Small hotels, clinics and offices keep asking us for something that takes parcels and supplies to a room or desk without a member of staff walking along. I want a six-locker indoor delivery robot in our catalogue, about 150 a year. Staff load a locker and shut it, and the person at the other end opens only theirs with a code. Each locker takes 10 kg and a box 300 mm wide, 230 high and 450 deep. If the power dies, the lockers stay locked but staff can still get the parcels out, and nobody gets into a locker from outside with a screwdriver.

It shares corridors and lifts with people, so no more than 1,000 mm long, 650 wide and 1,450 high, and it must turn on the spot in a 1.2 m corridor and see what's around it. It should do 1 m/s, climb a 1:12 ramp fully loaded, stay put there with the power off, and cross 10 mm lift sills. It mustn't tip in an emergency stop, however it's loaded. Keep it under 120 kg empty. Staff must be able to push a dead one out of the way; guests must not. I need 9 hours on a charge, and one person has to be able to change the battery. It must use the docks we already sell: 48 V, two sprung contacts one above the other, 20 mm apart, centred 140 mm off the floor. The robot parks within 25 mm sideways.

Parts and labour have to come in under €8,000 or these customers won't buy. We're a sheet-metal and frame-welding shop, so no single tool over €5,000, and final assembly is two people without a hoist.

# The design

## What the ramp, the sill and the stop ask for

My mass estimate is 100 kg empty. For the load cases I take 110 kg, so 170 kg with 60 kg of parcels.

- Ramp: 170 x 9.81 x 0.083 = 138 N, plus about 33 N of rolling drag. On two 200 mm wheels that is 8.6 N m each, and about 13 N m while gaining 0.5 m/s².
- Parked on the ramp: 138 N x 0.1 m / 2 = 6.9 N m a wheel.
- Energy: 120 W on average for 9 h is 1,080 Wh.

## Where six boxes fit, and how it turns

| Choice | Option | Result |
|---|---|---|
| Lockers | One column of six | Six 230 mm boxes are 1,380 mm before any shelf or wheel: too high |
| | Three columns of two | Three 300 mm boxes leave 100 mm of the length for all walls, hinges and latches |
| | Doors on both long sides | Two 450 mm boxes are 900 mm wide: too wide |
| | **Two columns of three, one side** | 880 x 580 mm body |
| Driven wheels | At one end | The far corners sweep a circle of about 1.6 m |
| | **In the middle** | 1,000 mm circle |
| Chassis | Six wheels on a rigid frame | At the ramp's foot the drive wheels hang 14 mm in the air |
| | Sprung drive wheels | One spring force has to suit both 110 and 170 kg |
| | **Rockers** | Wheel load follows the payload |

The lockers stand at 300 mm pitch. The smallest opening is 333 x 261 mm.

## Keeping the drive wheels on the floor

On each side an aluminium rocker joins the drive wheel to the front caster, and the rear casters are mounted on the frame. The pivot lies 175 mm ahead of the axle, so the drive wheels carry three tenths to two fifths of the weight. Climbing then needs a friction of 171 / 500 = 0.34.

At the foot of a 1:12 ramp the rocker turns about 3.2° against the body. Polyurethane buffers stop it at 5.5° each way. The pivots are also the front tipping line, so they sit well forward.

## Wheel, motor and brake

| Need, each wheel | Given |
|---|---|
| 8.6 N m climbing, 13 N m speeding up | 20 N m rated, 40 N m peak |
| 6.9 N m parked | 16 N m spring-applied brake |
| 1 m/s | 115 rpm, 1.2 m/s |

The motor is a gearless outer-rotor type inside the wheel. A gearbox would add drag when staff push a dead robot. The drum runs on 6004 and 6002 bearings on a fixed 20 mm axle with a 10 mm bore for the leads.

If one drive wheel takes its whole corner, about 700 N, and a sill doubles that, the axle sees 1,400 N x 52.5 mm = 73.5 N m at the rocker's face. Over 658 mm³ at the flats that is 112 N/mm², against a yield point of about 305 for normalised C45. The notch at the flats' ends, side loads and fatigue aren't in that sum and have to be worked out before release.

A knob at the rear lifts both brakes through cables. It turns only after a service key, so guests cannot use it.

## A gap to see through, a box to keep screwdrivers out of

The cabinet stands on four 20 mm posts. This leaves a 34 mm slot all round, through which a lidar at each end scans. Eight ultrasonic pairs and two downward depth cameras watch above and below that plane near the ends.

The back skin is held by flush studs with nuts inside the lockers, and by screws from inside and under the cap. The cap and end skins are also screwed from inside. Latches lock without power. A key cylinder in the back skin draws six release cables.

## Materials and processes at 150 a year

| Pieces | Material | Process | What it asks of the shape |
|---|---|---|---|
| Base plate, cheeks, pads | S235 | Laser, weld | Pivot bores reamed in line after welding |
| Frame tubes, beams, hinge posts | S355 | Saw, drill | Square cuts only |
| Doors, back skin, walls, shelves, floor, roof | 5052 aluminium | Laser, brake, roll | 1.5 and 2 mm sheet |
| End covers, end skins, cap | ABS | Vacuum form | Draft, even wall |
| Inner ribs | ABS | Rout | Flat plates, bonded in |
| Drums, rockers | 6061 aluminium | Turn, mill | Bearing and magnet seats bored in one chucking |
| Screen pod, hump, camera hoods | PA12 | Powder print | No tool |
| Door leaves | S355 | Laser, ream | One flat profile |
| Door seals | Foam | Die cut | Flat ring |

The tool limit rules out injection moulds for the large covers. The cost aim decides the rest: one forming tool makes both end covers, another both end skins, and the left doors serve on the right when turned over.

## Power, dock and leads

A 48 V, 30 Ah pack holds 1,440 Wh, so nine hours take three quarters of it. It slides into a floating plug-in socket behind a door with four screws.

Two nickel-plated brass strips meet the dock, at 20 mm pitch around 140 mm height. Their screw heads leave 35 mm of plain brass each side of the middle. A diode module keeps them dead to the touch.

Looms in the base are tied to one bridge. Motor and brake leads hang in loops for the rockers' travel. One trunk connector mates by itself as the cabinet comes down. The cap's leads lie in hairpins, so that it lifts off still plugged in.

Drives, battery, brakes, casters, latches, sensors and computers are bought.

## Building it with two people

1. Weld and coat the frame; press in the bushes and pin the rockers.
2. Build each wheel with its brake on the bench and clamp it in from below.
3. Fit electronics, casters and decks.
4. Rivet the cabinet; add back skin, cap, latches, doors and end skins.
5. Lower the cabinet, about 46 kg by estimate, onto the base and bolt it.
6. Fit the end covers and side panels, then the battery.

For service, a wheel drops out below with its brake, and a latch comes out through its own locker.

## Check against the brief

| Target | Verdict |
|---|---|
| 150 a year | Not shown: the processes are chosen for it, but the shop hours for three a week have to be worked out |
| Six lockers, box size | Met: smallest opening 333 x 261, over 500 deep |
| Only their own locker, by code | To be tested: the touch screen and six separately driven latches are there, the code program has to be written |
| 10 kg a locker | To be tested on the shelves |
| 1,000 x 650 x 1,450 | Met: 887 x 584 x 1,277 over strips, screws and hump; the side cameras may stand out from the 580 mm body by 35 a side |
| Turn in 1.2 m | Met: 1,000 mm, doors shut |
| See all round | Missed: the long sides are hardly watched above the slot. Each needs a downward depth camera that stands out from the cap, to see past the doors and the back skin; its housing, its lead, a port for it and what it takes in cost and running time have to be worked out. The posts also throw narrow shadows, to be tested |
| 1 m/s | Met: 1.2 m/s |
| 1:12 ramp, and holding there | To be tested for grip; motor and brake torque suffice |
| 10 mm sill | To be tested, rolling. From rest it needs a friction of about 0.9, so the drive program never plans a stop against a sill; if the robot is halted there, it backs off and takes a run-up, its length to be found by test |
| No tipping in a stop | To be tested |
| Under 120 kg | To be tested by weighing; 100 kg estimated without the ballast, 110 allowed for |
| Locked without power, staff access | Met: sprung latches, key release |
| No way in with a screwdriver | To be tested: skins, cap and latches are fixed from inside. The four screws under the hinge posts can be reached through the slot, so their hexagons shear off as they are tightened and leave smooth heads; they must be drilled out to change a post |
| Pushing a dead one | To be tested for effort; the keyed brake release keeps guests from doing it |
| 9 hours | To be tested; 75 % of the pack by calculation |
| Battery change by one person | Met: 9 kg pack, four screws |
| Existing dock, 25 mm sideways | Height and pitch met. Sideways, 35 - 25 leaves 10 mm for half a contact's width, which the buyer must confirm. Charging is open: the pack needs 54.6 V, and if the docks give a flat 48 V, the robot needs a step-up charger |
| Under €8,000; tools under €5,000 | Not costed: a priced parts list, labour hours and tool quotes are needed before release; shared forming tools, printed small covers and springless rockers serve both |
| Two people, no hoist | To be tested: about 23 kg each |

The weak spots are my own trade-offs:

- With only the front lockers full, I estimate that the rear casters lift at 3.3 m/s². Rated motor torque gives 400 N / 140 kg = 2.9. Peak torque could exceed the limit, so the controller caps the drive when stopping, at the brakes' 16 N m a wheel: at 100 kg empty, 320 N / 130 kg = 2.5, for a slightly longer stop.
- A push of about 150 N at the cap can rock a lightly loaded robot, so standing firm when someone leans on it is missed. That takes ballast low at the rear; its weight has to be worked out and push-tested within the 120 kg, and costs climbing grip.
- The brakes hang 35 mm above the floor, lower than the base plate.
- The lower buffers yield beyond 5.5° if one drive wheel takes its whole corner. How far, and whether anything then touches, is still to be calculated; if it does, they must be stiffer.

The model that follows still lacks:

- Needed before release: ballast, side cameras and, if the docks give a flat 48 V, a step-up charger.

design.py (build123d, millimetres) builds the pieces and their assembly, and ends with product, the parts list, where each made piece names the folder of its shop programs. Its other words: bodies: what moves as one, the first standing still; joins: how the copies of a body hold; joints: a tree, each at 0 in the pose drawn; stops: copies that meet at the end of a range; couples: gears, screws, belts and cables; followers: pushed along until they touch; rolls: how it runs on the floor; cables: drawn only; order: each copy with the way it comes from, and how far; show: about six seconds of the product at work; along: threaded on before the wire is fixed; carries: the load of its use; yearly: how many are made in a year; spec: the ratings, loads, sizes and flows of such a product; drives: what moves each axis; tools: tool points with their payload. Part 1 of 4:

FILE: design.py
"""Six-locker indoor delivery robot: x along its length, the doors toward -y, origin on the floor between the drive wheels."""

from functools import cache
from math import asin, copysign, cos, radians, sin, tan

from build123d import *


# Outline
HALF_L, HALF_W = 440, 290
BOW_R = 2280                                    # both ends bow outward
BODY_R = 40                                     # upright corners of cap and base
CORNER_R, CORNER_TURN, STRAIGHT = 32, 70, 388   # the doors and the back skin wrap round the corners
SEAM = 3
SKIRT_Z, SHELF_Z = 52, 242                      # base shell
FIELD_Z, ROW, ROWS = 275, 300, 3                # door field
CAP_Z, CAP_H = 1181, 50
TOP_Z = CAP_Z + CAP_H
ROW_Z = [FIELD_Z + ROW * (k + 0.5) for k in reversed(range(ROWS))]
SEAM_Z = [FIELD_Z + ROW * k for k in range(1, ROWS)]
SKIN_Z, SKIN_H = FIELD_Z + SEAM / 2, ROWS * ROW - SEAM
POST_X, POST_Y, POST_D, POST_H = 280, 247, 20, 41

# Formed ABS covers; the rear end repeats the front
WALL, RIB_T, CAP_EDGE_R = 2.5, 10, 6
DRAFT = 3                                       # on the cap's rim and the base covers' wings
FASCIA_TOP, FASCIA_FOOT, FASCIA_H, FASCIA_SINK, FASCIA_R, FASCIA_RAMP, FASCIA_BLEND = 314, 268, 73, 6, 30, 45, 5
SCOOP_TOP, SCOOP_FOOT, SCOOP_H, SCOOP_DEPTH, SCOOP_BACK, SCOOP_LEAN = 208, 172, 38, 22, 13, 12
RECESS_H, RECESS_LIP, RECESS_SLOPE, RECESS_R = 27, 6, 45, 5
GRILLE_X, GRILLE_Z, GRILLE_PITCH, GRILLE_ROWS = 222, 24, (4.4, 5), 7
GRILLE_HOLES = [2.5] * 6 + [2.2, 2.2, 2, 1.5, 1.2]      # column by column, from the middle outward
LENS_D, LENS_HOLE, LENS_BEZEL, LENS_Z = 16, 16.2, 19, 22
STOP_AT, STOP_HOLE = (-180, -143), 22.3         # 22 mm panel hole of IEC 60947-5-1
KEY_NOTCH, NOTCH_R = (3.2, 24.1), 0.75          # its key recess: width, and size over hole and recess
SONAR_Z, SONAR_X, SONAR_Y, SONAR_PITCH, SONAR_D = 207, 334, 195, 25, 18
POD_Y, POD_W, POD_D, POD_FRONT, POD_SLOPE, POD_LEAN = -254, 212, 165, 11, 8, 6
GLASS, DISPLAY, ACTIVE_AREA = (196, 126, 2), (182, 116, 5), (172, 108)      # 8 inch touch screen
HUMP_Y = -10
HUMP = [(0, -36, 87, 52), (12, -45, 73, 47), (24, -56, 54, 39), (34, -63, 37, 29), (41, -69, 21, 17), (44, -73, 8, 7)]   # height, middle, half length, half width
PLINTH, PLINTH_X, CALL_AT, BEZEL_EYE = (350, 150, 1.5), 0, (135, -228), (-92, 20)        # oval panel under the hump; button beside the pod; light sensor in the glass
END_SPACER = (424, 142)

# Fixings of cap, pod and hump
CAP_FRAME_T, CAP_FRAME_W, HOOD_W, HOOD_D, HOOD_H = 8, 40, 224, 42, 34
SPACERS = [(x, -256) for x in (-345, -120, 120, 345)]        # all reached from inside the top lockers
CAP_RIB_Y, CAP_RIB_L, CAP_ARCHES, CAP_ARCH_H = (-168, -118, 55, 170), 760, ((35, 150), (215, 345)), 30        # the first two flank the stop button
POD_SCREWS = [(x * side, y) for x, y in ((98, -190), (80, -107)) for side in (-1, 1)]
HUMP_SCREWS = [(-80, HUMP_Y), (-5, HUMP_Y)]     # the front boss stands between the vents and the aerial
SCREEN_LEAD, AERIAL_AT = (40, -150), (-52, HUMP_Y)
SPEAKER_Y, SPEAKER_PITCH, CAMERA_Y, CAMERA_PITCH, DEPTH_PITCH, DEPTH_SEAT = -272, 76, -268, 24, 140, 10

# Doors: the hinge axis lies just behind the seam, and the door's edge tucks in as it opens
SHEET, DOOR_T, DOOR_H = 1.5, 17, ROW - SEAM
KNUCKLE_R, HINGE_ALONG, DOOR_LAP, SKIN_GAP = 4.5, 5.3, 4, 8.5
HINGE_Z, NOTCH_H, DOOR_OPEN = 88, 28, 105
CORNER = Pos(-STRAIGHT, CORNER_R - HALF_W) * Rot(0, 0, 180 - CORNER_TURN)       # x along the strip beside the seam, y outward
HINGE = CORNER * Pos(HINGE_ALONG, CORNER_R - KNUCKLE_R)
HINGE_X, HINGE_Y, _ = HINGE.position
DOOR_BACK = DOOR_T - HALF_W

# Hinges: each door leaf turns between two fixed leaves, whose plate is screwed to a steel post
LEAF_H, LEAF_GAP, LEAF_T, LEAF_TIP, FORK_T, PIN_D, PIN_L, BUSH_D = 12, 0.7, 9, 5, 6, 5, 24, 6
FORK_Z = (LEAF_H + FORK_T) / 2 + LEAF_GAP
TAIL, STOP_PIN, DOOR_LEAF_SCREWS = 29, (25, -8), (-364, -244)
HINGE_POST, SHOE_T, SHOE_SCREW_Y = (389.5, -223), 6, (-200, -135)
HINGE_PLATE_H, HINGE_SCREW_Z = 60, 22

# Seals and latches; doors, strikers and latches are set in oversize holes
PANEL_X, PANEL_RIM, SETTING_HOLE = -384, 12, 5
BOND, TAB_W, TAB_PLAY, TAB_X = 1, 12, 0.2, (-371, -18)        # the inner panel's tabs lie in notches of the door's flanges, and keep its bond line even
SEAL_X, SEAL_H, SEAL_W, SEAL_T, SEAL_R = (-381, -30), 286, 6, 7, 12
LATCH, LATCH_Y, LATCH_SCREW, CAM_AT, CAM_OPEN, PAWL_AT, PAWL_LIFT = (14, 58, 73), -236.5, (-213, 27), (-240, -13), 50, (-222, -23.5), 12
LATCH_NOTCH, LATCH_PLATE_SCREW, KEY_Z = (-195, 40), (-230, 48), 800
STRIKER_T, STRIKER_W, STRIKER_TIP, STRIKER_BAR, STRIKER_SCREWS = 2, 12, -238, 4, (-11, 11)
STRIKER_PLATE, TENON = (18, 34), 6

# Carcass
PLATE, FLANGE, RIVET_IN, RIVET_HOLE = 2, 22, 12.5, 4.1
FACE_Y, FACE_X, BACK_Y = -268, 407, 286
FRONT_Y = FACE_Y + PLATE
WALL_X, DIVIDER_X, WINDOW_X = 376, 27.5, (39, 372)
LATCH_X = LATCH[0] / 2 - DIVIDER_X
BEAM, BEAM_L, BEAM_Z = 20, 800, 278
FLOOR_Z, ROOF_Z = BEAM_Z + BEAM + PLATE, 1170
ROOF_TOP = ROOF_Z + PLATE
SHELF_H, SHELF_RIVETS, WALL_RIVETS, DIVIDER_RIVETS, RAIL_H = 28, (-190, 210), (-90, 60, 215), (-215, 0, 215), 20
SHELF_X = (WALL_X + DIVIDER_X) / 2
DIVIDER_TABS = [335, *SEAM_Z, 1120]
RAIL_RIVET_Z = ROOF_Z - 13
FLOOR_SCREWS, BACK_SCREWS, BACK_TOP_SCREWS, BACK_TOP_Y = (-340, -60, 60, 340), (-240, -130, 130, 240), (-300, -100, 100, 300), 275
SHELF_BACK, STUD_PITCH, STUD_L, STUD_PASS = HALF_W - SHEET, 290, 10, 6        # the back skin lies on the shelves, and is fastened only from the lockers and from under the cap
SKIN_RIB_Z, SKIN_RIB_W, SKIN_SCREW_Y = (380, 725, 1070), 400, 160
SKIN_HORN = (408, 238)                          # the ribs reach out to the seams
TRUNK_AT, LOCK_LEADS_AT, GROMMET_D = (0, -56), (0, -95), 30
TRUNK_PLUG_PITCH, TRUNK_MATE = 34, 32

# Base frame
TUBE, RAIL_W, TUBE_WALL, TUBE_R = 25, 40, 2, 3
BASE_Z, BASE_T, FRAME_Z, DECK_T, PANEL_T = 53, 4, 237, 3, 1.2
BASE_TOP, FRAME_UNDER, DECK_TOP = BASE_Z + BASE_T, FRAME_Z - TUBE, FRAME_Z + DECK_T
SPINE, WINGS = (856, 250), (532, 560)
WHEEL_BAY = [(45, 158), (72, 198), (106, 224)]      # half length and inner edge: axle clamp, brake, tyre
CROSS_L, RAIL_Y, OUTRIGGER_L = 528, 185, 100
FRONT_LEG, REAR_LEG = (-240, RAIL_Y + (RAIL_W + TUBE) / 2), (POST_X + TUBE, 105)
DECK_SCREW_X, END_DECK_SCREWS, PANEL_SCREWS, PANEL_SCREW_Y = 150, (315, 365), (-230, -140, 140, 230), 270
PANEL_TAPE, TAPE_SQUEEZED = (540, 10, 2), 1.4
PAD_T, RIB_SCREW, NOSE_SCREW, RIB_INNER, NOSE_INNER = 6, (392, 165), (417, 70), 380, 403
LIDAR_X, LIDAR_PITCH, LIGHT_AT, LENS_T, SOCKET_PITCH = 385, 56, (-408, -200), 2, 28

# Wheels
WHEEL_R, TYRE_W, TRACK, HUB_D = 100, 50, 510, 166
CASTER_X, CASTER_Y, CASTER_R, CASTER_H, TRAIL, CASTER_PITCH = 348, 208, 37.5, 102, 30, 46
PAD_TOP = CASTER_H + PAD_T

# Hub motor: z runs outward from the middle of the tyre
DRUM_IN, DRUM_OUT, DRUM_FLOOR, MAGNET_D, STACK = -27, 23, -22, 150, (-16, 14)
INNER_BEARING, INNER_Z, OUTER_BEARING, OUTER_Z = (20, 27, 42, 12), -21, (15, 20.4, 32, 9), 13     # bore, ring, outside, width: 6004 and 6002
SEAL_D, BOSS_D, COVER_T, COVER_PCD, COVER_SCREWS, COVER_TAP = 35, 52, 4, 158, 6, 10
AXLE_END, AXLE_BORE, AXLE_FLATS, COLLAR_D, STATOR_SEAT, STATOR_Z, LEAD_SLOT = -93, 10, 17, 25, 22, (2, 12), (8, 9, -3.5)
BRAKE_D, BRAKE_PCD, BRAKE_SCREWS, HEAD_SCREWS = 130, 62, 6, [(-7, -35), (7, -35)]
LEVER_ARM, LEVER_SWING, RELEASE_TURN, KEY_TURN = 75, 8, 180, 90       # hand release of the brakes

# Suspension: on each side a rocker joins the drive wheel to the front caster. The body stands on the pivots and the rear casters: with only the front
# lockers laden it stays down to 3.3 m/s2, where the brakes give 2.3 and the motors' rated torque 2.9. The drive wheels carry three tenths to two fifths of the weight
PIVOT_X, PIVOT_D, ROCK = -175, 20, 5.5
ROCKER_W, ROCKER_LOW, ROCKER_TOP, ROCKER_NOSE = 35, -17, 28, -CASTER_X - 24        # heights over the axle
ROCKER_FACE = RAIL_Y + ROCKER_W / 2 - TRACK / 2
ROCKER_PAD, PAD_SCREW_PITCH, PAD_SCREW_X = (68, 8), 20, -CASTER_X
CHEEK, PIVOT_BUSH, PIVOT_PIN_L, PIVOT_GROOVE, PULLER_TAP = (44, 6), (24, 8, 28, 2), 58, (18, 8), 12     # bush: outside, length, flange, its thickness
CLAMP, CLAMP_PITCH, CLAMP_TAP, SET_SCREW_TAP, BRAKE_BOLT = (76, ROCKER_W, 15), (38, 18), 17, 10, (30, -16)
BUFFER, BUFFER_X, STOP_PAD_Z = (25, 20), -250, 164        # the rocker meets a buffer on the base plate, or one under the stop pad
BUFFER_SEAT, BUFFER_STEP = ROCKER_LOW + 2.5, BUFFER_X + BUFFER[0] / 2 + 4

# Battery, charging and switches. The battery lies against the back, opposite the doors' weight
BATTERY, BATTERY_AT, BATTERY_ROOM, RUNNER, RUNNER_PITCH = (130, 255, 148), (190, 157.5), 3.5, (20, 210, 3), 100
BATTERY_Z, BATTERY_MID = BASE_TOP + RUNNER[2], (BASE_TOP + FRAME_UNDER) / 2
BATTERY_WALL_T, BATTERY_EAR, EAR_SCREW, BATTERY_DOOR, BATTERY_PAD = 3, 20, (13, 55), (178, 161, 2), (100, 40, 7)
# Sponge of 30 kPa, squeezed by a third, grips the pack with 150 N from each side and 100 N from above; the socket's insert floats, so it carries none of its weight
BATTERY_GUIDE, GUIDE_PITCH, HOLD_DOWN = (12, 210, 5), 126, (110, 30, 6)
BATTERY_SOCKET, SOCKET_FEET, SOCKET_FLOAT = (90, 26, 50), (60, 0), 2
CONTACT_Z, CONTACT_BLOCK, STRIP, STRIP_PITCH, STRIP_SCREW_Y, STRIP_SINK, STRIP_SLEEVE = 140, (132, 42, 4), (116, 12, 4), 20, 40, 9, (6, 4.3, 5.5)
SWITCH_X, SWITCH_Z, SWITCH_Y, SWITCH_BRACKET, KNOB_HOLE = 425, 140, (105, 150), (85, 36, 3), 32
REAR_PANEL = {"Isolator": -SWITCH_Y[1], "Power button": -SWITCH_Y[0], "Charge socket": SWITCH_Y[0], "Brake release": SWITCH_Y[1]}
LOCK_HOLE, KEYWAY, LOCK_PLUG = (19.2, 16.2), (8, 2, 6), (13, 18)        # double-D hole of a 19 mm cam lock; the slot for a key; the cylinder in the release knob
PANEL_SIZES = {"Isolator": (STOP_HOLE, 34, (24, 10), 46), "Power button": (STOP_HOLE, 26, (20, 12), 32), "Charge socket": (STOP_HOLE, 28, (24, 15), 28),        # hole, rim, knob, depth
               "Brake release": (STOP_HOLE, 28, (28, 21), 40), "Stop button": (STOP_HOLE, 28, (27, 12), 40), "Call button": (16.2, 19, (14, 3), 25), "Key release": (LOCK_HOLE[0], 24, (17, 3), 45)}

# Electronics. A unit: its middle, its size, and the pitch of its tapped feet
TRAY_AT, TRAY, TRAY_FEET, STANDOFF_H, TRAY_LIFT = (-190, 0), (410, 244), (390, 224), 8, 10
TRAY_TOP = BASE_TOP + TRAY_LIFT
ON_TRAY = {"Navigation computer": ((-295, -66), (150, 110, 48), (130, 90)),
           "Servo drive": ((-90, 72), (150, 97, 31), (136, 70)),
           "Sonar interface": ((-348, 68), (60, 80, 20), (0, 60))}
ON_BASE = {"Converter 24 V": ((148, -90), (74, 74, 32), (56, 0)),
           "Converter 12 V": ((226, -90), (74, 74, 32), (56, 0)),
           "Contactor": ((68, 78), (64, 44, 58), (48, 0)),
           "Main fuse": ((330, -58), (70, 28, 24), (44, 0)),
           "Charge diodes": ((342, 58), (92, 22, 30), (80, 0)),
           "Safety relay": ((64, -90), (76, 100, 23), (0, 70))}
ON_ROOF = {"Screen computer": ((140, -35), (120, 90, 22), (100, 0)),
           "Amplifier": ((300, -75), (70, 50, 18), (50, 0)),
           "Radio": ((300, 5), (90, 60, 22), (70, 0))}
BOARDS = {"Power board": ((-243, 75), (130, 90)), "Motion board": ((-115, -75), (130, 90)), "Lock board": ((-130, -20), (130, 90))}
BRIDGE, BRIDGE_Z, TIE_PITCH, TRAY_PILLARS, BASE_PILLARS = (780, 50, 12), 137, 50, (-350, -100), (100, 350)
BOARD_T, BOARD_INSET, BOARD_FEET = 1.6, 5, 6
BOARD_PLUGS = {
    "Power board": {"battery": (44, 24), "drive": (44, -24), "charge": (-48, -30), "24 V": (-34, 28), "12 V": (-49, 28), "precharge": (18, -30),
                    "control": (-12, 33), "button": (3, 33)},
    "Motion board": {"supply": (-48, 33), "relay": (-33, 33), "brake 1": (-16, 33), "brake 2": (10, 33), "contactor": (26, 33), "control": (45, 33), "release": (57, 12),
                     "computer": (-47, -33), "drive": (-32, -33), "battery": (-17, -33), **{f"light {k + 1}": (12 + 12 * k, -33) for k in range(4)}},
    "Lock board": {"trunk": (-40, 31), "screen": (16, 32), "amplifier": (33, 32), "radio": (46, 32), **{f"lock {k + 1}": (18 * k - 45, -30) for k in range(6)}},
}

# Fasteners; metric screws are set with medium thread locker, but for those that touch plastics
CLEAR = {3: 3.4, 4: 4.5, 5: 5.5, 6: 6.6, 8: 9, 2.9: 3.2, 3.5: 4, 4.2: 4.5}
PILOT = {2.9: 2.3, 3.5: 2.8, 4.2: 3.3}
PITCH = {3: 0.5, 4: 0.7, 5: 0.8, 6: 1, 8: 1.25}
CLINCH_HOLE, STANDOFF_HOLE, FLANGE_NUT_H = 5.4, {3: 4.2, 4: 7.1}, 4.6
RIVET_NUT, HEAD_PASS = (7, 9.5, 11), {8: 13.5}      # M5: body, head, length; holes that a screw's head passes
UP, DOWN, LEFT, RIGHT, FORE, AFT = (0, 0, 1), (0, 0, -1), (-1, 0, 0), (1, 0, 0), (0, -1, 0), (0, 1, 0)
ON_FLOOR = (Align.CENTER, Align.CENTER, Align.MIN)
HANGING = (Align.CENTER, Align.CENTER, Align.MAX)


# ---------------------------------------------------------------- shared features

def facing(point, way):
    """A place whose z points that way."""
    return Location(Plane(point, z_dir=way))


def grid(pitch, middle=(0, 0)):
    """The corners of a rectangle; two points if one pitch is 0."""
    return sorted({(middle[0] + i * pitch[0] / 2, middle[1] + j * pitch[1] / 2) for i in (-1, 1) for j in (-1, 1)})


def level(spots, z, way=UP):
    return [facing((x, y, z), way) for x, y in spots]


def corners(x, y):
    return grid((2 * x, 2 * y))


def board_holes(name, middle=None):
    at, size = BOARDS[name]
    long, wide = (side - 2 * BOARD_INSET for side in size)
    return grid((long, wide), middle or at) + grid((0, wide), middle or at)


def feet(units):
    return [spot for at, _, pitch in units.values() for spot in grid(pitch, at)]


def punch(d, spots):
    """Round holes in the open sketch."""
    with Locations(*spots):
        Circle(d / 2, mode=Mode.SUBTRACT)


def drill(d, places, depth=30):
    """Holes in the open part, to that depth each way from their places."""
    with Locations(*places):
        Cylinder(d / 2, 2 * depth, mode=Mode.SUBTRACT)


def tap(d, places, depth):
    """Blind tapped holes in the open part, down from their places; the drill goes three pitches deeper."""
    core, floor = (d - PITCH[d]) / 2, -depth - 3 * PITCH[d]
    tool = turned((0, 0), (d / 2, 0), (d / 2, -depth), (core, -depth), (core, floor), (0, floor - core * tan(radians(31))))
    with Locations(*places):
        add(tool, mode=Mode.SUBTRACT)


def nut_seat(places):
    """Countersunk holes for rivet nuts in a wall of the open tube."""
    body, head, _ = RIVET_NUT
    with Locations(*places):
        CounterSinkHole(body / 2, head / 2, 2 * TUBE_WALL, counter_sink_angle=90)


def screw_way(d, places, side):
    """In the open tube: a screw bears on the inside of the wall at its place, and its head passes the other wall."""
    drill(CLEAR[d], places, 2 * TUBE_WALL)
    drill(HEAD_PASS[d], [at * Pos(0, 0, -side) for at in places], 2 * TUBE_WALL)


def key_notch(places, depth):
    """The key recesses of 22 mm panel holes in the open part, toward the y of their places."""
    wide, over = KEY_NOTCH
    with BuildSketch() as notch:
        patch((-wide / 2, wide / 2), (0, over - STOP_HOLE / 2), radius=NOTCH_R)
    for at in places:
        extrude(at * notch.sketch, amount=depth, both=True, mode=Mode.SUBTRACT)


def turned(*profile):
    """A body of revolution about z from (radius, z) corners."""
    with BuildPart() as body:
        with BuildSketch(Plane.XZ):
            Polygon(*profile, align=None)
        revolve(axis=Axis.Z)
    return body.part


def ring(outside, bore, low, high):
    return turned((bore / 2, low), (outside / 2, low), (outside / 2, high), (bore / 2, high))


def flange(start, end, inward, leg, height, t):
    """Folds a flange onto the open part. start to end is its outer corner; the sheet lies toward inward, and ends 2 t short of it."""
    plane = Plane(start, x_dir=inward, z_dir=Vector(inward).cross(Vector(leg)))
    with BuildSketch(plane) as section:
        with Locations((2 * t, 2 * t)):
            Circle(2 * t)
            Circle(t, mode=Mode.SUBTRACT)
        Rectangle(2 * t, 2 * t, align=Align.MIN, mode=Mode.INTERSECT)
        with Locations((0, 2 * t)):
            Rectangle(t, height - 2 * t, align=Align.MIN)
    run = Vector(end) - Vector(start)
    extrude(section.sketch, amount=run.length, dir=run.normalized())


def block(x, y, z, mode=Mode.ADD):
    """A box in the open part, between the pairs of coordinates."""
    with Locations((sum(x) / 2, sum(y) / 2, sum(z) / 2)):
        Box(abs(x[1] - x[0]), abs(y[1] - y[0]), abs(z[1] - z[0]), mode=mode)


def patch(x, y, mode=Mode.ADD, radius=0):
    """A rectangle in the open sketch, between the pairs of coordinates."""
    size = abs(x[1] - x[0]), abs(y[1] - y[0])
    with Locations((sum(x) / 2, sum(y) / 2)):
        RectangleRounded(*size, radius, mode=mode) if radius else Rectangle(*size, mode=mode)


def bow(inset):
    """All that lies behind the bowed front end."""
    return Pos(BOW_R - HALF_L, 0) * Face(Wire.make_circle(BOW_R - inset))


def behind_bow(point):
    """How far the point lies behind the bowed front end."""
    return BOW_R - Vector(point.X + HALF_L - BOW_R, point.Y).length


def on_bow(y, z):
    """A place on the outside of the front end, z pointing out of it and y up."""
    turn = asin(y / BOW_R)
    out = Vector(-cos(turn), sin(turn), 0)
    return Location(Plane(Vector(BOW_R - HALF_L, 0, z) + out * BOW_R, x_dir=Vector(UP).cross(out), z_dir=out))


def on_wing(side, x, z):
    """A place on the outside of the front cover's wing, z pointing out of it and y up."""
    out = Vector(-sin(radians(DRAFT)), side * cos(radians(DRAFT)), 0)
    return Location(Plane((-x, side * (HALF_W - (x - POST_X) * tan(radians(DRAFT))), z), x_dir=Vector(UP).cross(out), z_dir=out))


def end_plan(inset, root=0, draft=0):
    """Plan of cap and base from x = -root to the front end."""
    side = [(-x, HALF_W - inset / cos(radians(draft)) - (x - POST_X) * tan(radians(draft))) for x in (root, HALF_L + 20)]
    with BuildSketch() as plan:
        Polygon(*side, *[(x, -y) for x, y in reversed(side)], align=None)
        add(bow(inset), mode=Mode.INTERSECT)
        fillet(plan.vertices().group_by(Axis.X)[0], BODY_R - inset)
    return plan.sketch


def wrap():
    """Section of a door where it wraps round the corner and runs on to the seam."""
    with BuildSketch() as section:
        with Locations(CORNER):
            Circle(CORNER_R)
            Circle(CORNER_R - SHEET, mode=Mode.SUBTRACT)
            Polygon((0, 0), (0, 3 * CORNER_R), Vector(0, 3 * CORNER_R).rotate(Axis.Z, CORNER_TURN), align=None, mode=Mode.INTERSECT)
        with Locations(CORNER * Pos(0, CORNER_R - SHEET)):
            Rectangle(HINGE_ALONG + DOOR_LAP, SHEET, align=Align.MIN)
    return section.sketch


def tube(length, side=TUBE, wide=None):
    """Square tube along z, about its middle; rectangular if it is wider in y."""
    with BuildPart() as stock:
        with BuildSketch():
            RectangleRounded(side, wide or side, TUBE_R)
            RectangleRounded(side - 2 * TUBE_WALL, (wide or side) - 2 * TUBE_WALL, TUBE_R - TUBE_WALL, mode=Mode.SUBTRACT)
        extrude(amount=length / 2, both=True)
    return stock.part


# ---------------------------------------------------------------- base frame

LEGS = [(x, side * y) for x, y in (FRONT_LEG, REAR_LEG) for side in (-1, 1)]
BATTERY_SOCKET_AT = (BATTERY_AT[0], BATTERY_AT[1] - (BATTERY[1] + BATTERY_SOCKET[1]) / 2)
BASE_FEET = feet(ON_BASE) + grid(SOCKET_FEET, BATTERY_SOCKET_AT)


def make_base_plate():
    """Open under each axle clamp, so that a wheel drops out with its brake."""
    with BuildPart() as plate:
        with BuildSketch() as outline:
            Rectangle(*SPINE)
            Rectangle(*WINGS)
            for side in (-1, 1):
                for half, edge in WHEEL_BAY:
                    patch((-half, half), (side * edge, side * HALF_W), Mode.SUBTRACT)
            fillet(outline.vertices(), 6)
            with Locations(BATTERY_AT):
                RectangleRounded(70, 180, 20, mode=Mode.SUBTRACT)
            with Locations(TRAY_AT):
                RectangleRounded(300, 130, 20, mode=Mode.SUBTRACT)
            punch(CLEAR[4], grid(TRAY_FEET, TRAY_AT) + BASE_FEET + corners(*NOSE_SCREW) + [(x, 0) for x in BASE_PILLARS])
            punch(10, grid((0, 2 * RAIL_Y), (PIVOT_X, 0)))      # the key reaches the pivots' set screws
            punch(6, grid((0, 2 * RAIL_Y), (BUFFER_X, 0)))
            punch(4, [(x, side * PANEL_SCREW_Y) for x in PANEL_SCREWS for side in (-1, 1)])
        extrude(amount=BASE_T)
    return plate.part


def make_cross_tube():
    with BuildPart() as cross:
        add(tube(CROSS_L), rotation=(90, 0, 0))
        screw_way(8, level([(0, -POST_Y), (0, POST_Y)], TUBE / 2), TUBE)
    return cross.part


def make_rail():
    with BuildPart() as rail:
        add(tube(2 * POST_X - TUBE, wide=RAIL_W), rotation=(0, 90, 0))
        nut_seat([(side * DECK_SCREW_X, 0, TUBE / 2) for side in (-1, 1)])
    return rail.part


def make_cheek():
    """One of the pair that carries a rocker, welded to the base plate and to a side of the rail. Origin on the pivot."""
    wide, t = CHEEK
    with BuildPart() as cheek:
        with BuildSketch(Plane.XZ):
            patch((-wide / 2, wide / 2), (BASE_TOP - WHEEL_R, FRAME_Z - 10 - WHEEL_R))
            punch(PIVOT_BUSH[0], [(0, 0)])
        extrude(amount=t / 2, both=True)
    return cheek.part


OUTRIGGER_X = POST_X + (TUBE + OUTRIGGER_L) / 2


def make_outrigger():
    with BuildPart() as outrigger:
        add(tube(OUTRIGGER_L), rotation=(0, 90, 0))
        nut_seat([(x - OUTRIGGER_X, 0, TUBE / 2) for x in END_DECK_SCREWS])
    return outrigger.part


def make_frame_leg():
    return tube(FRAME_Z - BASE_TOP)


def make_caster_leg():
    return tube(FRAME_UNDER - PAD_TOP)


def make_stop_leg():
    return tube(FRAME_UNDER - STOP_PAD_Z - PAD_T)


def make_caster_pad():
    """It takes a caster at the rear, and a rocker's buffer at the front; its ear carries the end cover."""
    ear = (RIB_SCREW[0] - CASTER_X, RIB_SCREW[1] - CASTER_Y)
    edge = CASTER_PITCH / 2 + 11
    with BuildPart() as pad:
        with BuildSketch() as outline:
            Polygon((-edge, edge), (-edge, -edge), (edge - 14, ear[1] - 10), (ear[0] + 10, ear[1] - 10), (ear[0] + 10, -10), (edge, edge), align=None)
            fillet(outline.vertices(), 6)
            punch(6, grid((CASTER_PITCH, CASTER_PITCH)))
            punch(CLEAR[6], [(0, 0)])       # vents the leg
            punch(CLEAR[4.2], [ear])
        extrude(amount=PAD_T / 2, both=True)
    return pad.part


def make_switch_bracket():
    """Welded to a rear caster leg; its switches look through the cover, which comes off without them. Origin at its outer corner."""
    long, high, t = SWITCH_BRACKET
    corner = CASTER_Y - TUBE / 2
    switches = [facing((0, y - corner, 0), RIGHT) for y in SWITCH_Y]
    with BuildPart() as bracket:
        block((-t, 0), (SWITCH_Y[0] - 20 - corner, -2 * t), (-high / 2, high / 2))
        flange((0, 0, -high / 2), (0, 0, high / 2), FORE, LEFT, long, t)
        drill(STOP_HOLE, switches, 2 * t)
        key_notch(switches, 2 * t)
    return bracket.part


def make_post():
    with BuildPart() as post:
        Cylinder(POST_D / 2, POST_H, align=ON_FLOOR)
        chamfer(post.edges().filter_by(GeomType.CIRCLE), 0.5)
        drill(8, [(0, 0)], POST_H)
    return post.part


# ---------------------------------------------------------------- base shell

def make_centre_deck():
    with BuildPart() as deck:
        with BuildSketch():
            Rectangle(2 * POST_X - 1, 2 * HALF_W - 8)
            punch(POST_D + 2, corners(POST_X, POST_Y))
            punch(CLEAR[5], corners(DECK_SCREW_X, RAIL_Y))
            punch(26.5, [TRUNK_AT])
            punch(3, grid((SOCKET_PITCH, SOCKET_PITCH), TRUNK_AT))
        extrude(amount=DECK_T)
    return deck.part


def fascia_notch(wide, inset):
    """In plan, the room that the sunk fascia takes where it is so wide, grown by the inset."""
    mouth, deep = wide / 2 + inset / cos(radians(FASCIA_RAMP)), 4 * FASCIA_SINK
    root = mouth - deep * tan(radians(FASCIA_RAMP))
    with BuildSketch() as notch:
        Polygon((-HALF_L, mouth), (-HALF_L, -mouth), (deep - HALF_L, -root), (deep - HALF_L, root), align=None)
        add(bow(FASCIA_SINK + inset), mode=Mode.SUBTRACT)
    return notch.sketch


def make_end_deck():
    with BuildPart() as deck:
        with BuildSketch():
            add(end_plan(WALL + 1, POST_X + 0.5, DRAFT))
            add(fascia_notch(FASCIA_TOP, WALL + 1), mode=Mode.SUBTRACT)
            punch(POST_D + 2, [(-POST_X, -POST_Y), (-POST_X, POST_Y)])
            punch(CLEAR[5], [(-x, side * CASTER_Y) for x in END_DECK_SCREWS for side in (-1, 1)])
            punch(54, [(-LIDAR_X, 0)])
            punch(CLEAR[3], grid((LIDAR_PITCH, LIDAR_PITCH), (-LIDAR_X, 0)))
            with Locations(*grid((0, 2 * LIGHT_AT[1]), (LIGHT_AT[0], 0))):
                SlotOverall(72, 12, rotation=90, mode=Mode.SUBTRACT)
        extrude(amount=DECK_T)
    return deck.part


def make_light_lens():
    with BuildPart() as lens:
        with BuildSketch():
            add(end_plan(WALL + 1, 372, DRAFT))
            patch((-HALF_L, 0), (-HALF_W, -FASCIA_TOP / 2), Mode.INTERSECT)
            patch((-392, 0), (-246, 0), Mode.SUBTRACT, radius=14)
        extrude(amount=LENS_T / 2, both=True)
    return lens.part


BATTERY_WALL_X = BATTERY[0] / 2 + BATTERY_ROOM
DOOR_SCREWS = grid((2 * (BATTERY_WALL_X + EAR_SCREW[0]), 2 * EAR_SCREW[1]))


def side_panel(back):
    """Drawn as if on the door side. Its top hooks over the deck, on foam tape that takes up the welded frame's height."""
    half, low, high, t, bay = POST_X - 1, BASE_Z - PANEL_T, DECK_TOP + TAPE_SQUEEZED + PANEL_T, PANEL_T, WHEEL_BAY[-1][0]
    with BuildPart() as panel:
        block((-half, half), (0, t), (low + 2 * t, high - 2 * t))
        block((t - bay, bay - t), (0, t), (low, low + 2 * t))
        flange((-half, 0, high), (half, 0, high), DOWN, AFT, 24, t)
        for end in (-1, 1):
            flange((end * bay, 0, low), (end * half, 0, low), UP, AFT, 28, t)
        drill(CLEAR[4], [(x, HALF_W - PANEL_SCREW_Y, low) for x in PANEL_SCREWS], 3)
        if back:        # the battery's window
            with BuildSketch(Plane.XZ):
                with Locations((-BATTERY_AT[0], BATTERY_MID)):
                    RectangleRounded(2 * BATTERY_WALL_X + 2, BATTERY[2] + 4, 3)
                    with Locations(*DOOR_SCREWS):
                        Circle(3)
            extrude(amount=2 * t, both=True, mode=Mode.SUBTRACT)
    return panel.part


def make_side_panel():
    return side_panel(back=False)


def make_back_panel():
    return side_panel(back=True)


@cache
def cover_body(inset, root, past=0):
    """The base's end with its sunk fascia, solid; z = 0 is the skirt's edge."""
    high, lean, over = SHELF_Z - SKIRT_Z, (FASCIA_TOP - FASCIA_FOOT) / 2 / FASCIA_H, 50
    with BuildPart() as hollow:
        with BuildSketch(Plane((-HALF_L, 0, high), x_dir=AFT, z_dir=RIGHT)) as outline:
            top = FASCIA_TOP / 2 + over * lean
            Polygon((-top, over), (-FASCIA_FOOT / 2, -FASCIA_H), (FASCIA_FOOT / 2, -FASCIA_H), (top, over), align=None)
            fillet(outline.vertices().group_by(Axis.Y)[0], FASCIA_R)
            offset(amount=inset / cos(radians(FASCIA_RAMP)), kind=Kind.INTERSECTION)
        extrude(amount=3 * FASCIA_SINK, taper=FASCIA_RAMP)
        extrude(bow(inset + FASCIA_SINK), amount=high + over, mode=Mode.SUBTRACT)
    with BuildPart() as body:
        extrude(Pos(0, 0, -past) * end_plan(inset, root, DRAFT), amount=high + 2 * past)
        add(hollow.part, mode=Mode.SUBTRACT)
        for depth, radius in ((inset, FASCIA_BLEND + WALL - inset), (inset + FASCIA_SINK, FASCIA_BLEND + inset)):
            fillet([edge for edge in body.edges() if abs(behind_bow(edge @ 0.5) - depth) < 0.01 and high - 2 * FASCIA_H < (edge @ 0.5).Z < high + past - 1 and abs((edge @ 0.5).Y) < top], radius)
    return body.part


SONARS = [on_wing(-1, SONAR_X, SONAR_Z), on_bow(-SONAR_Y, SONAR_Z), on_bow(SONAR_Y, SONAR_Z), on_wing(1, SONAR_X, SONAR_Z)]
STRIP_SCREWS = [facing((-HALF_L, y, CONTACT_Z + z), LEFT) for y, z in grid((2 * STRIP_SCREW_Y, STRIP_PITCH))]


def cover_holes(rear):
    """(diameter, place) of each hole, for a cover that stands at the front."""
    holes = [(SONAR_D + 0.2, at * Pos(0, side * SONAR_PITCH / 2)) for at in SONARS for side in (-1, 1)]
    if rear:        # charging strips, switches and socket
        holes += [(STRIP_SLEEVE[0] + 0.2, at) for at in STRIP_SCREWS] + [(KNOB_HOLE, facing((on_bow(y, 0).position.X - 1, y, SWITCH_Z), LEFT)) for y in REAR_PANEL.values()]
    return [(d, Pos(0, 0, -SKIRT_Z) * at) for d, at in holes]


def end_cover(rear):
    with BuildPart() as cover:
        add(cover_body(0, POST_X + 1))
        add(cover_body(WALL, POST_X, 1), mode=Mode.SUBTRACT)
        for d, at in cover_holes(rear):
            drill(d, [at], 6)
    return cover.part


def make_front_cover():
    return end_cover(rear=False)


def make_rear_cover():
    return end_cover(rear=True)


def make_cover_rib():
    """Bonded into the rear cover; it rests on the caster pads."""
    with BuildPart() as rib:
        with BuildSketch():
            add(end_plan(WALL, POST_X + 8, DRAFT))
            patch((-RIB_INNER, 0), (24 - HALF_W, HALF_W - 24), Mode.SUBTRACT, radius=20)
            patch((-HALF_L + 30, 0), (30 - RIB_SCREW[1], RIB_SCREW[1] - 30), Mode.SUBTRACT, radius=12)
            punch(PILOT[4.2], grid((0, 2 * RIB_SCREW[1]), (-RIB_SCREW[0], 0)))
        extrude(amount=RIB_T)
    return rib.part


def make_fascia_rib():
    """The front cover's rib lies higher, behind the sunk fascia."""
    with BuildPart() as rib:
        add(make_cover_rib())
        extrude(fascia_notch(FASCIA_FOOT + 2 * FASCIA_BLEND, WALL), amount=RIB_T, mode=Mode.SUBTRACT)
    return rib.part


def make_nose_rib():
    """Bonded into an end cover; it rests on the base plate."""
    with BuildPart() as rib:
        with BuildSketch():
            add(bow(WALL))
            patch((-HALF_L, -NOSE_INNER), (-100, 100), Mode.INTERSECT)
            punch(PILOT[4.2], grid((0, 2 * NOSE_SCREW[1]), (-NOSE_SCREW[0], 0)))
        extrude(amount=RIB_T)
    return rib.part


def make_contact_block():
    """Insulates and locates the charging strips; its back follows the cover."""
    wide, high, proud = CONTACT_BLOCK
    with BuildPart() as holder:
        with BuildSketch(Plane.XY.offset(-3)):
            RectangleRounded(wide, high, 8)
        extrude(amount=proud + 3)
        with Locations((0, 0, -BOW_R)):
            Cylinder(BOW_R, 2 * high, rotation=(90, 0, 0), mode=Mode.SUBTRACT)
        with BuildSketch(Plane.XY.offset(proud)):
            with GridLocations(0, STRIP_PITCH, 1, 2):
                SlotOverall(STRIP[0] + 0.6, STRIP[1] + 0.6)
        extrude(amount=-1.5, mode=Mode.SUBTRACT)
        drill(STRIP_SLEEVE[0] + 0.2, grid((2 * STRIP_SCREW_Y, STRIP_PITCH)))
    return holder.part


def make_charging_strip():
    """Meets the dock's sprung contact. Its screws clamp it to brass sleeves, so no plastic lies in the current's joint."""
    with BuildPart() as strip:
        with BuildSketch():
            SlotOverall(*STRIP[:2])
        extrude(amount=STRIP[2])
        with Locations(*[(side * STRIP_SCREW_Y, 0, STRIP[2]) for side in (-1, 1)]):
            CounterSinkHole(CLEAR[4] / 2, STRIP_SINK / 2, counter_sink_angle=90)       # ISO 10642 M4
    return strip.part


# ---------------------------------------------------------------- battery bay and electronics tray

def make_battery_wall():
    """Guides the battery, and props the rail; its ear takes the door's screws. x = 0 is the side toward the battery."""
    t, half, near, far = BATTERY_WALL_T, (FRAME_UNDER - BASE_TOP) / 2, BATTERY_AT[1] - BATTERY[1] / 2, HALF_W - PANEL_T
    with BuildPart() as wall:
        with BuildSketch(Plane.YZ):
            patch((near, far - 2 * t), (-half, half))
            for start in (near + 20, near + 130):
                patch((start, start + 90), (22 - half, half - 22), Mode.SUBTRACT, radius=15)
        extrude(amount=t)
        flange((0, far, -half), (0, far, half), FORE, RIGHT, BATTERY_EAR, t)
        drill(4, [facing((EAR_SCREW[0], far, side * EAR_SCREW[1]), AFT) for side in (-1, 1)], 2 * t)
    return wall.part


def make_battery_door():
    """Lies on the back panel; its foam pad holds the battery in its socket."""
    with BuildPart() as door:
        with BuildSketch():
            RectangleRounded(*BATTERY_DOOR[:2], 6)
            punch(CLEAR[4], DOOR_SCREWS)
        extrude(amount=BATTERY_DOOR[2])
    return door.part


def make_cable_bridge():
    """Runs the length of the base, over the units; the looms are tied through its slots. z = 0 is its underside."""
    (long, wide, deep), t = BRIDGE, SHEET
    with BuildPart() as bridge:
        with BuildSketch():
            Rectangle(long, wide - 4 * t)
            with GridLocations(TIE_PITCH, wide - 22, long // TIE_PITCH + 1, 2):
                SlotOverall(10, 4, mode=Mode.SUBTRACT)
            punch(CLEAR[4], [(x, 0) for x in TRAY_PILLARS + BASE_PILLARS])
        extrude(amount=t)
        for side in (-1, 1):
            flange((-long / 2, side * wide / 2, t), (long / 2, side * wide / 2, t), (0, -side, 0), DOWN, deep, t)
    return bridge.part


def make_electronics_tray():
    with BuildPart() as tray:
        with BuildSketch():
            with Locations(TRAY_AT):
                RectangleRounded(*TRAY, 6)
            punch(STANDOFF_HOLE[4], grid(TRAY_FEET, TRAY_AT))
            punch(STANDOFF_HOLE[3], board_holes("Power board") + board_holes("Motion board"))
            punch(CLEAR[4], feet(ON_TRAY) + [(x, 0) for x in TRAY_PILLARS])
        extrude(amount=-PLATE)
    return tray.part


def circuit_board(name):
    with BuildPart() as board:
        with BuildSketch():
            Rectangle(*BOARDS[name][1])
            punch(3.2, board_holes(name, (0, 0)))
        extrude(amount=BOARD_T)
    return board.part


def make_power_board():
    return circuit_board("Power board")


def make_motion_board():
    return circuit_board("Motion board")


def make_lock_board():
    return circuit_board("Lock board")


# ---------------------------------------------------------------- hub motor and suspension

LEAD_IN, RING_GRIP, SPIGOT_PLAY, END_FLOAT = 0.5, 0.02, 0.12, 0.2        # the outer rings turn, so their seats are N7; the bearings are C3
MAIN_JOURNAL, COVER_JOURNAL, STATOR_JOURNAL = (INNER_BEARING[0] + 0.01) / 2, (OUTER_BEARING[0] - 0.01) / 2, (STATOR_SEAT + 0.04) / 2      # ground: k5, g5 (this ring slides) and s6
INNER_SEAT, OUTER_SEAT, SPIGOT = (INNER_BEARING[2] - RING_GRIP) / 2, (OUTER_BEARING[2] - RING_GRIP) / 2, (MAGNET_D - SPIGOT_PLAY) / 2
INNER_TOP, OUTER_TOP = INNER_Z + INNER_BEARING[3], OUTER_Z + OUTER_BEARING[3]
COVER_OUT = DRUM_OUT + COVER_T
SHOULDER_D, EDGE_BREAK = HUB_D + 4, 0.5        # the drum's shoulder stops the tyre
FLATS_Z = (ROCKER_FACE - ROCKER_W - 0.5, ROCKER_FACE)
AXLE_DRILL_Z = LEAD_SLOT[2] + 3

# Turned outlines, as (radius, z), each from the end that is cut first
AXLE_OUTER = [(COVER_JOURNAL - LEAD_IN, OUTER_TOP), (COVER_JOURNAL, OUTER_TOP - LEAD_IN), (COVER_JOURNAL, OUTER_Z), (9.5, OUTER_Z), (9.5, STATOR_Z[1]),
              (STATOR_JOURNAL - LEAD_IN, STATOR_Z[1]), (STATOR_JOURNAL, STATOR_Z[1] - LEAD_IN), (STATOR_JOURNAL, STATOR_Z[0]), (COLLAR_D / 2, STATOR_Z[0])]
AXLE_INNER = [(INNER_BEARING[0] / 2 - 1, AXLE_END), (INNER_BEARING[0] / 2 - 0.05, AXLE_END + 1), (INNER_BEARING[0] / 2 - 0.05, DRUM_IN - 3), (MAIN_JOURNAL, DRUM_IN - 2),
              (MAIN_JOURNAL, INNER_TOP), (COLLAR_D / 2, INNER_TOP)]
DRUM_RIM = [(HUB_D / 2 - 1, DRUM_OUT), (HUB_D / 2, DRUM_OUT - 1), (HUB_D / 2, -TYRE_W / 2), (SHOULDER_D / 2 - EDGE_BREAK, -TYRE_W / 2),
            (SHOULDER_D / 2, -TYRE_W / 2 - EDGE_BREAK)]
DRUM_MAGNET_SEAT = [(MAGNET_D / 2 + LEAD_IN, DRUM_OUT), (MAGNET_D / 2, DRUM_OUT - LEAD_IN), (MAGNET_D / 2, STACK[0]), (MAGNET_D / 2 - 2, STACK[0])]
DRUM_BEARING_SEAT = [(INNER_SEAT + LEAD_IN, INNER_TOP), (INNER_SEAT, INNER_TOP - LEAD_IN), (INNER_SEAT, INNER_Z), (SEAL_D / 2, INNER_Z), (SEAL_D / 2, DRUM_IN)]
COVER_BOSS, COVER_SPIGOT = 42, DRUM_OUT - 3
COVER_SEAT = [(OUTER_SEAT + LEAD_IN, OUTER_Z), (OUTER_SEAT, OUTER_Z + LEAD_IN), (OUTER_SEAT, OUTER_TOP + END_FLOAT), (13.5, OUTER_TOP + END_FLOAT), (13.5, OUTER_TOP + 2)]
COVER_INSIDE = [(COVER_BOSS / 2, OUTER_Z), (COVER_BOSS / 2, COVER_SPIGOT), (SPIGOT - LEAD_IN, COVER_SPIGOT), (SPIGOT, COVER_SPIGOT + LEAD_IN),
                (SPIGOT, DRUM_OUT), (HUB_D / 2, DRUM_OUT)]
COVER_BOLTS = [Rot(0, 0, 360 * k / COVER_SCREWS + 34) * Pos(COVER_PCD / 2, 0) for k in range(COVER_SCREWS)]
BRAKE_BOLTS = [Rot(0, 0, 360 * k / BRAKE_SCREWS) * Pos(BRAKE_PCD / 2, 0) for k in range(BRAKE_SCREWS)]


def make_axle():
    with BuildPart() as axle:
        point = AXLE_DRILL_Z + AXLE_BORE / 2 * tan(radians(20))
        add(turned((0, OUTER_TOP), *AXLE_OUTER, *reversed(AXLE_INNER), (AXLE_BORE / 2, AXLE_END), (AXLE_BORE / 2, AXLE_DRILL_Z), (0, point)))
        for side in (-1, 1):        # flats for the clamp and for the stator
            for z in (FLATS_Z, (STATOR_Z[0], OUTER_Z)):
                block((-15, 15), (side * AXLE_FLATS / 2, side * 15), z, Mode.SUBTRACT)
        with BuildSketch(Plane((0, 0, LEAD_SLOT[2]), x_dir=UP, z_dir=AFT)):     # the motor's lead comes out of the bore here
            SlotOverall(LEAD_SLOT[1], LEAD_SLOT[0])
        extrude(amount=COLLAR_D, mode=Mode.SUBTRACT)
    return axle.part


def make_drum():
    with BuildPart() as drum:
        add(turned(*DRUM_RIM, (SHOULDER_D / 2, DRUM_IN + EDGE_BREAK), (SHOULDER_D / 2 - EDGE_BREAK, DRUM_IN), *reversed(DRUM_BEARING_SEAT),
                   (BOSS_D / 2, INNER_TOP), (BOSS_D / 2, DRUM_FLOOR), (MAGNET_D / 2 - 2, DRUM_FLOOR), *reversed(DRUM_MAGNET_SEAT)))
        tap(4, [at * Pos(0, 0, DRUM_OUT) for at in COVER_BOLTS], COVER_TAP)
        drill(CLEAR[4], [at * Pos(0, 0, DRUM_IN) for at in BRAKE_BOLTS], 8)
    return drum.part


def make_hub_cover():
    with BuildPart() as cover:
        add(turned((0, OUTER_TOP + 2), *reversed(COVER_SEAT), *COVER_INSIDE, (HUB_D / 2, COVER_OUT - 1), (HUB_D / 2 - 1, COVER_OUT), (0, COVER_OUT)))
        drill(CLEAR[4], [at * Pos(0, 0, COVER_OUT) for at in COVER_BOLTS], COVER_T)
    return cover.part


CLAMP_SEAT, AXLE_SLOT = 0.5 - AXLE_FLATS / 2, INNER_BEARING[0] + 0.2
NOSE_SEAT, NOSE_STEP = CASTER_H + ROCKER_PAD[1] - WHEEL_R, ROCKER_PAD[0] / 2 + 2 - CASTER_X
PAD_SCREWS = grid((0, PAD_SCREW_PITCH), (PAD_SCREW_X, 0))

def make_rocker():
    """Origin on the axle. The clamp cap lies in the rear step and stops 0.5 short of it; the caster's pad lies in the front one, and the buffer meets a shallow one."""
    across, tail = (-ROCKER_W, ROCKER_W), CLAMP[0] / 2
    with BuildPart() as rocker:
        block((ROCKER_NOSE, tail), (-ROCKER_W / 2, ROCKER_W / 2), (ROCKER_LOW, ROCKER_TOP))
        block((ROCKER_NOSE, NOSE_STEP), across, (ROCKER_LOW, NOSE_SEAT), Mode.SUBTRACT)
        block((NOSE_STEP, BUFFER_STEP), across, (ROCKER_LOW, BUFFER_SEAT), Mode.SUBTRACT)
        block((-tail - 1, tail), across, (ROCKER_LOW, CLAMP_SEAT), Mode.SUBTRACT)
        block((-AXLE_SLOT / 2, AXLE_SLOT / 2), across, (ROCKER_LOW, AXLE_FLATS / 2), Mode.SUBTRACT)
        drill(PIVOT_D, [facing((PIVOT_X, 0, 0), AFT)])
        chamfer(rocker.edges().filter_by(GeomType.CIRCLE), LEAD_IN)
        tap(6, [facing((x, y, CLAMP_SEAT), DOWN) for x, y in grid(CLAMP_PITCH)], CLAMP_TAP)
        tap(6, [facing((PIVOT_X, 0, ROCKER_LOW), DOWN)], SET_SCREW_TAP)
        drill(CLEAR[6], level(PAD_SCREWS, ROCKER_TOP))
    return rocker.part


def make_rocker_pad():
    """Carries a front caster beside the rocker's nose. Origin over the swivel; +y is outboard."""
    half, inboard = ROCKER_PAD[0] / 2, RAIL_Y - CASTER_Y
    with BuildPart() as pad:
        with BuildSketch():
            patch((-half, half), (inboard - ROCKER_W / 2 - 2, half), radius=6)
            punch(6, grid((CASTER_PITCH, CASTER_PITCH)) + grid((0, PAD_SCREW_PITCH), (0, inboard)))
        extrude(amount=ROCKER_PAD[1])
    return pad.part


def make_clamp_cap():
    """It also carries the brake, so that wheel, brake and cap come off as one. Origin on the axle."""
    top = -AXLE_FLATS / 2
    with BuildPart() as cap:
        with Locations((0, 0, top)):
            Box(*CLAMP, align=HANGING)
        drill(CLEAR[6], level(grid(CLAMP_PITCH), top) + [facing((side * BRAKE_BOLT[0], 0, BRAKE_BOLT[1]), AFT) for side in (-1, 1)])
    return cap.part


PIVOT_JOURNAL = (PIVOT_D - 0.03) / 2        # ground, f6


def make_pivot_pin():
    """A set screw in the rocker bears in its groove; the thread in its outer end takes a puller."""
    r, half, (root, wide) = PIVOT_JOURNAL, PIVOT_PIN_L / 2, PIVOT_GROOVE
    with BuildPart() as pin:
        Cylinder(r, PIVOT_PIN_L)
        chamfer(pin.edges().filter_by(GeomType.CIRCLE), 1)
        add(ring(2 * PIVOT_D, root, -wide / 2, wide / 2), mode=Mode.SUBTRACT)
        tap(6, [facing((0, 0, half), UP)], PULLER_TAP)
    return pin.part


# ---------------------------------------------------------------- carcass
# Its seams and bend reliefs are caulked; the beads are not drawn

WALL_RIVET_X, DIVIDER_RIVET_X = WALL_X + RIVET_IN, DIVIDER_X - RIVET_IN
PLATE_RIVETS = [(side * x, y) for side in (-1, 1) for x, row in ((WALL_RIVET_X, WALL_RIVETS), (DIVIDER_RIVET_X, DIVIDER_RIVETS)) for y in row]
SHOE_SCREWS = [(side * HINGE_POST[0], y) for side in (-1, 1) for y in SHOE_SCREW_Y]
FACE_RIVETS = [(side * x, z) for side in (-1, 1) for x, heights in ((WALL_RIVET_X, ROW_Z), (DIVIDER_RIVET_X, DIVIDER_TABS), (SHELF_X, SEAM_Z)) for z in heights]
RAIL_RIVETS = [(-SHELF_X, RAIL_RIVET_Z), (SHELF_X, RAIL_RIVET_Z)]
BEAM_SCREWS = [(x, side * POST_Y) for side in (-1, 1) for x in FLOOR_SCREWS]
BACK_FOOT_SCREWS = [(x, POST_Y) for x in BACK_SCREWS]
BACK_STUDS = [spot for side in (-1, 1) for z in SEAM_Z for spot in grid((STUD_PITCH, 0), (side * SHELF_X, z))]
CAP_SCREWS = SPACERS + [(-x, -y) for x, y in SPACERS]
TRUNK_PLUG_SCREWS = grid((TRUNK_PLUG_PITCH, TRUNK_PLUG_PITCH), TRUNK_AT)


def make_floor_beam():
    with BuildPart() as beam:
        add(tube(BEAM_L, BEAM), rotation=(0, 90, 0))
        screw_way(8, level([(-POST_X, 0), (POST_X, 0)], -BEAM / 2, DOWN), BEAM)
        nut_seat(level([(x, 0) for x in FLOOR_SCREWS], BEAM / 2))
        drill(CLEAR[5], [(x, 0) for x in BACK_SCREWS], BEAM)
    return beam.part


def cabinet_plan():
    """Floor and roof fill the skins, and leave the hinges free."""
    edge = [(-400, FRONT_Y + 2 * PLATE), (-422, -238), (-HALF_L, -238), (-HALF_L, 238), (-422, 238), (-402, BACK_Y - 5), (-STRAIGHT, BACK_Y)]
    with BuildSketch() as plan:
        Polygon((0, edge[0][1]), *edge, (0, BACK_Y), align=None)
        add(bow(6), mode=Mode.INTERSECT)
        mirror(about=Plane.YZ)
    return plan.sketch


def make_cabinet_floor():
    with BuildPart() as floor:
        with BuildSketch():
            add(cabinet_plan())
            punch(RIVET_HOLE, PLATE_RIVETS)
            punch(CLEAR[5], BEAM_SCREWS + SHOE_SCREWS)
            punch(SETTING_HOLE, BACK_FOOT_SCREWS)
            punch(GROMMET_D, [TRUNK_AT])
            punch(CLINCH_HOLE, TRUNK_PLUG_SCREWS)
        extrude(amount=-PLATE)
        flange((-WALL_X, FRONT_Y, 0), (WALL_X, FRONT_Y, 0), AFT, DOWN, RAIL_H, PLATE)
    return floor.part


def make_roof():
    with BuildPart() as roof:
        with BuildSketch():
            add(cabinet_plan())
            for end in (-1, 1):
                patch((end * (HALF_L - SCOOP_DEPTH - 6), end * 2 * HALF_L), (-HOOD_W / 2, HOOD_W / 2), Mode.SUBTRACT)
            punch(RIVET_HOLE, PLATE_RIVETS)
            punch(CLEAR[5], SHOE_SCREWS)
            punch(CLEAR[3.5], CAP_SCREWS)
            punch(CLEAR[4], feet(ON_ROOF))
            punch(GROMMET_D, [TRUNK_AT, LOCK_LEADS_AT])
            punch(STANDOFF_HOLE[3], board_holes("Lock board"))
            punch(CLINCH_HOLE, [(x, BACK_TOP_Y) for x in BACK_TOP_SCREWS])
        extrude(amount=-PLATE)
        flange((-WALL_X, FRONT_Y, 0), (WALL_X, FRONT_Y, 0), AFT, DOWN, RAIL_H + PLATE, PLATE)
        drill(RIVET_HOLE, [facing((x, FRONT_Y, z - ROOF_TOP), FORE) for x, z in RAIL_RIVETS], 4)
    return roof.part


def locker_wall(way, lengths, rivets, tabs, tab_h, backs=((FLOOR_Z + 5, ROOF_Z - 5),)):
    """An upright wall whose locker side is x = 0, with flanges that point that way along x."""
    t, out = SHEET, (way, 0, 0)
    with BuildPart() as wall:
        block((0, way * t), (FRONT_Y + 2 * t, BACK_Y - 2 * t), (FLOOR_Z + 2 * t, ROOF_Z - 2 * t))
        for z, inward in ((FLOOR_Z, UP), (ROOF_Z, DOWN)):
            for start, end in lengths:
                flange((0, start, z), (0, end, z), inward, out, FLANGE, t)
            drill(RIVET_HOLE, [(way * RIVET_IN, y, z) for y in rivets], 3)
        for start, end in backs:
            flange((0, BACK_Y, start), (0, BACK_Y, end), FORE, out, FLANGE, t)
        for z in tabs:
            flange((0, FRONT_Y, z - tab_h / 2), (0, FRONT_Y, z + tab_h / 2), AFT, out, FLANGE, t)
        drill(RIVET_HOLE, [facing((way * RIVET_IN, FRONT_Y, z), FORE) for z in tabs], 3)
        drill(RIVET_HOLE, [facing((0, y, z), out) for y in SHELF_RIVETS for z in SEAM_Z], 3)
    return wall.part


def end_wall(side):
    with BuildPart() as wall:
        add(locker_wall(side, [(FRONT_Y + 6, BACK_Y - 8)], WALL_RIVETS, ROW_Z, 120))
        drill(CLEAR[4], [facing((0, k * SKIN_SCREW_Y, z), RIGHT) for k in (-1, 1) for z in SKIN_RIB_Z], 3)
        drill(CLEAR[5], [(side * (HINGE_POST[0] - WALL_X), y, z) for y in SHOE_SCREW_Y for z in (FLOOR_Z, ROOF_Z)], 3)
    return wall.part


def divider(side):
    """Two of these make the centre post, which holds the latches and the cables."""
    (back, half), past_key = LATCH_NOTCH, ((FLOOR_Z + 5, KEY_Z - 20), (KEY_Z + 20, ROOF_Z - 5))
    with BuildPart() as wall:
        add(locker_wall(-side, [(y - 30, y + 30) for y in DIVIDER_RIVETS], DIVIDER_RIVETS, DIVIDER_TABS, 40, past_key))
        for z in ROW_Z:
            block((-3, 3), (FRONT_Y, back), (z - half, z + half), Mode.SUBTRACT)
            drill(CLINCH_HOLE, [facing((0, LATCH_PLATE_SCREW[0], z + k * LATCH_PLATE_SCREW[1]), RIGHT) for k in (-1, 1)], 3)
    return wall.part


def make_left_end_wall():
    return end_wall(-1)


def make_right_end_wall():
    return end_wall(1)


def make_left_divider():
    return divider(-1)


def make_right_divider():
    return divider(1)


def make_shelf():
    t, x, top = SHEET, (WALL_X - DIVIDER_X) / 2, SHELF_H / 2
    with BuildPart() as shelf:
        block((2 * t - x, x - 2 * t), (FRONT_Y + 2 * t, SHELF_BACK - 2 * t), (top - t, top))
        for side in (-1, 1):
            flange((side * x, FRONT_Y + 3 * t, top), (side * x, SHELF_BACK - 3 * t, top), (-side, 0, 0), DOWN, SHELF_H, t)
            drill(RIVET_HOLE, [facing((side * x, y, 0), RIGHT) for y in SHELF_RIVETS], 3)
        for y, inward in ((FRONT_Y, AFT), (SHELF_BACK, FORE)):
            flange((3 * t - x, y, top), (x - 3 * t, y, top), inward, DOWN, SHELF_H, t)
        drill(RIVET_HOLE, [facing((0, FRONT_Y, 0), FORE)], 3)
        drill(STUD_PASS, [facing((side * STUD_PITCH / 2, SHELF_BACK, 0), AFT) for side in (-1, 1)], 3)
    return shelf.part


def make_face_frame():
    """Gives the seals one flat land; the hinges reach through its notches."""
    sills = [FLOOR_Z] + [z + SHELF_H / 2 for z in SEAM_Z]
    heads = [z - SHELF_H / 2 for z in SEAM_Z] + [ROOF_Z - RAIL_H]
    with BuildPart() as frame:
        with BuildSketch(Plane.XZ):
            patch((-FACE_X, FACE_X), (SKIN_Z, SKIN_Z + SKIN_H), radius=2)
            for side in (-1, 1):
                for opening in zip(sills, heads):
                    patch([side * x for x in WINDOW_X], opening, Mode.SUBTRACT, radius=6)
                with Locations(*[(side * LATCH_X, z) for z in ROW_Z]):
                    RectangleRounded(STRIKER_W + 4, STRIKER_T + 5, 1.5, mode=Mode.SUBTRACT)
                for z in (row + k * HINGE_Z for row in ROW_Z for k in (-1, 1)):
                    patch((side * (2 - SEAL_X[0]), side * HALF_L), (z - NOTCH_H / 2 - 1.5, z + NOTCH_H / 2 + 1.5), Mode.SUBTRACT, radius=2)
                    patch((side * (HINGE_POST[0] + BEAM / 2 - 2), side * HALF_L), (z - HINGE_PLATE_H / 2 - 2, z + HINGE_PLATE_H / 2 + 2), Mode.SUBTRACT, radius=2)
            punch(RIVET_HOLE, FACE_RIVETS + RAIL_RIVETS)
        extrude(amount=-PLATE)
    return frame.part
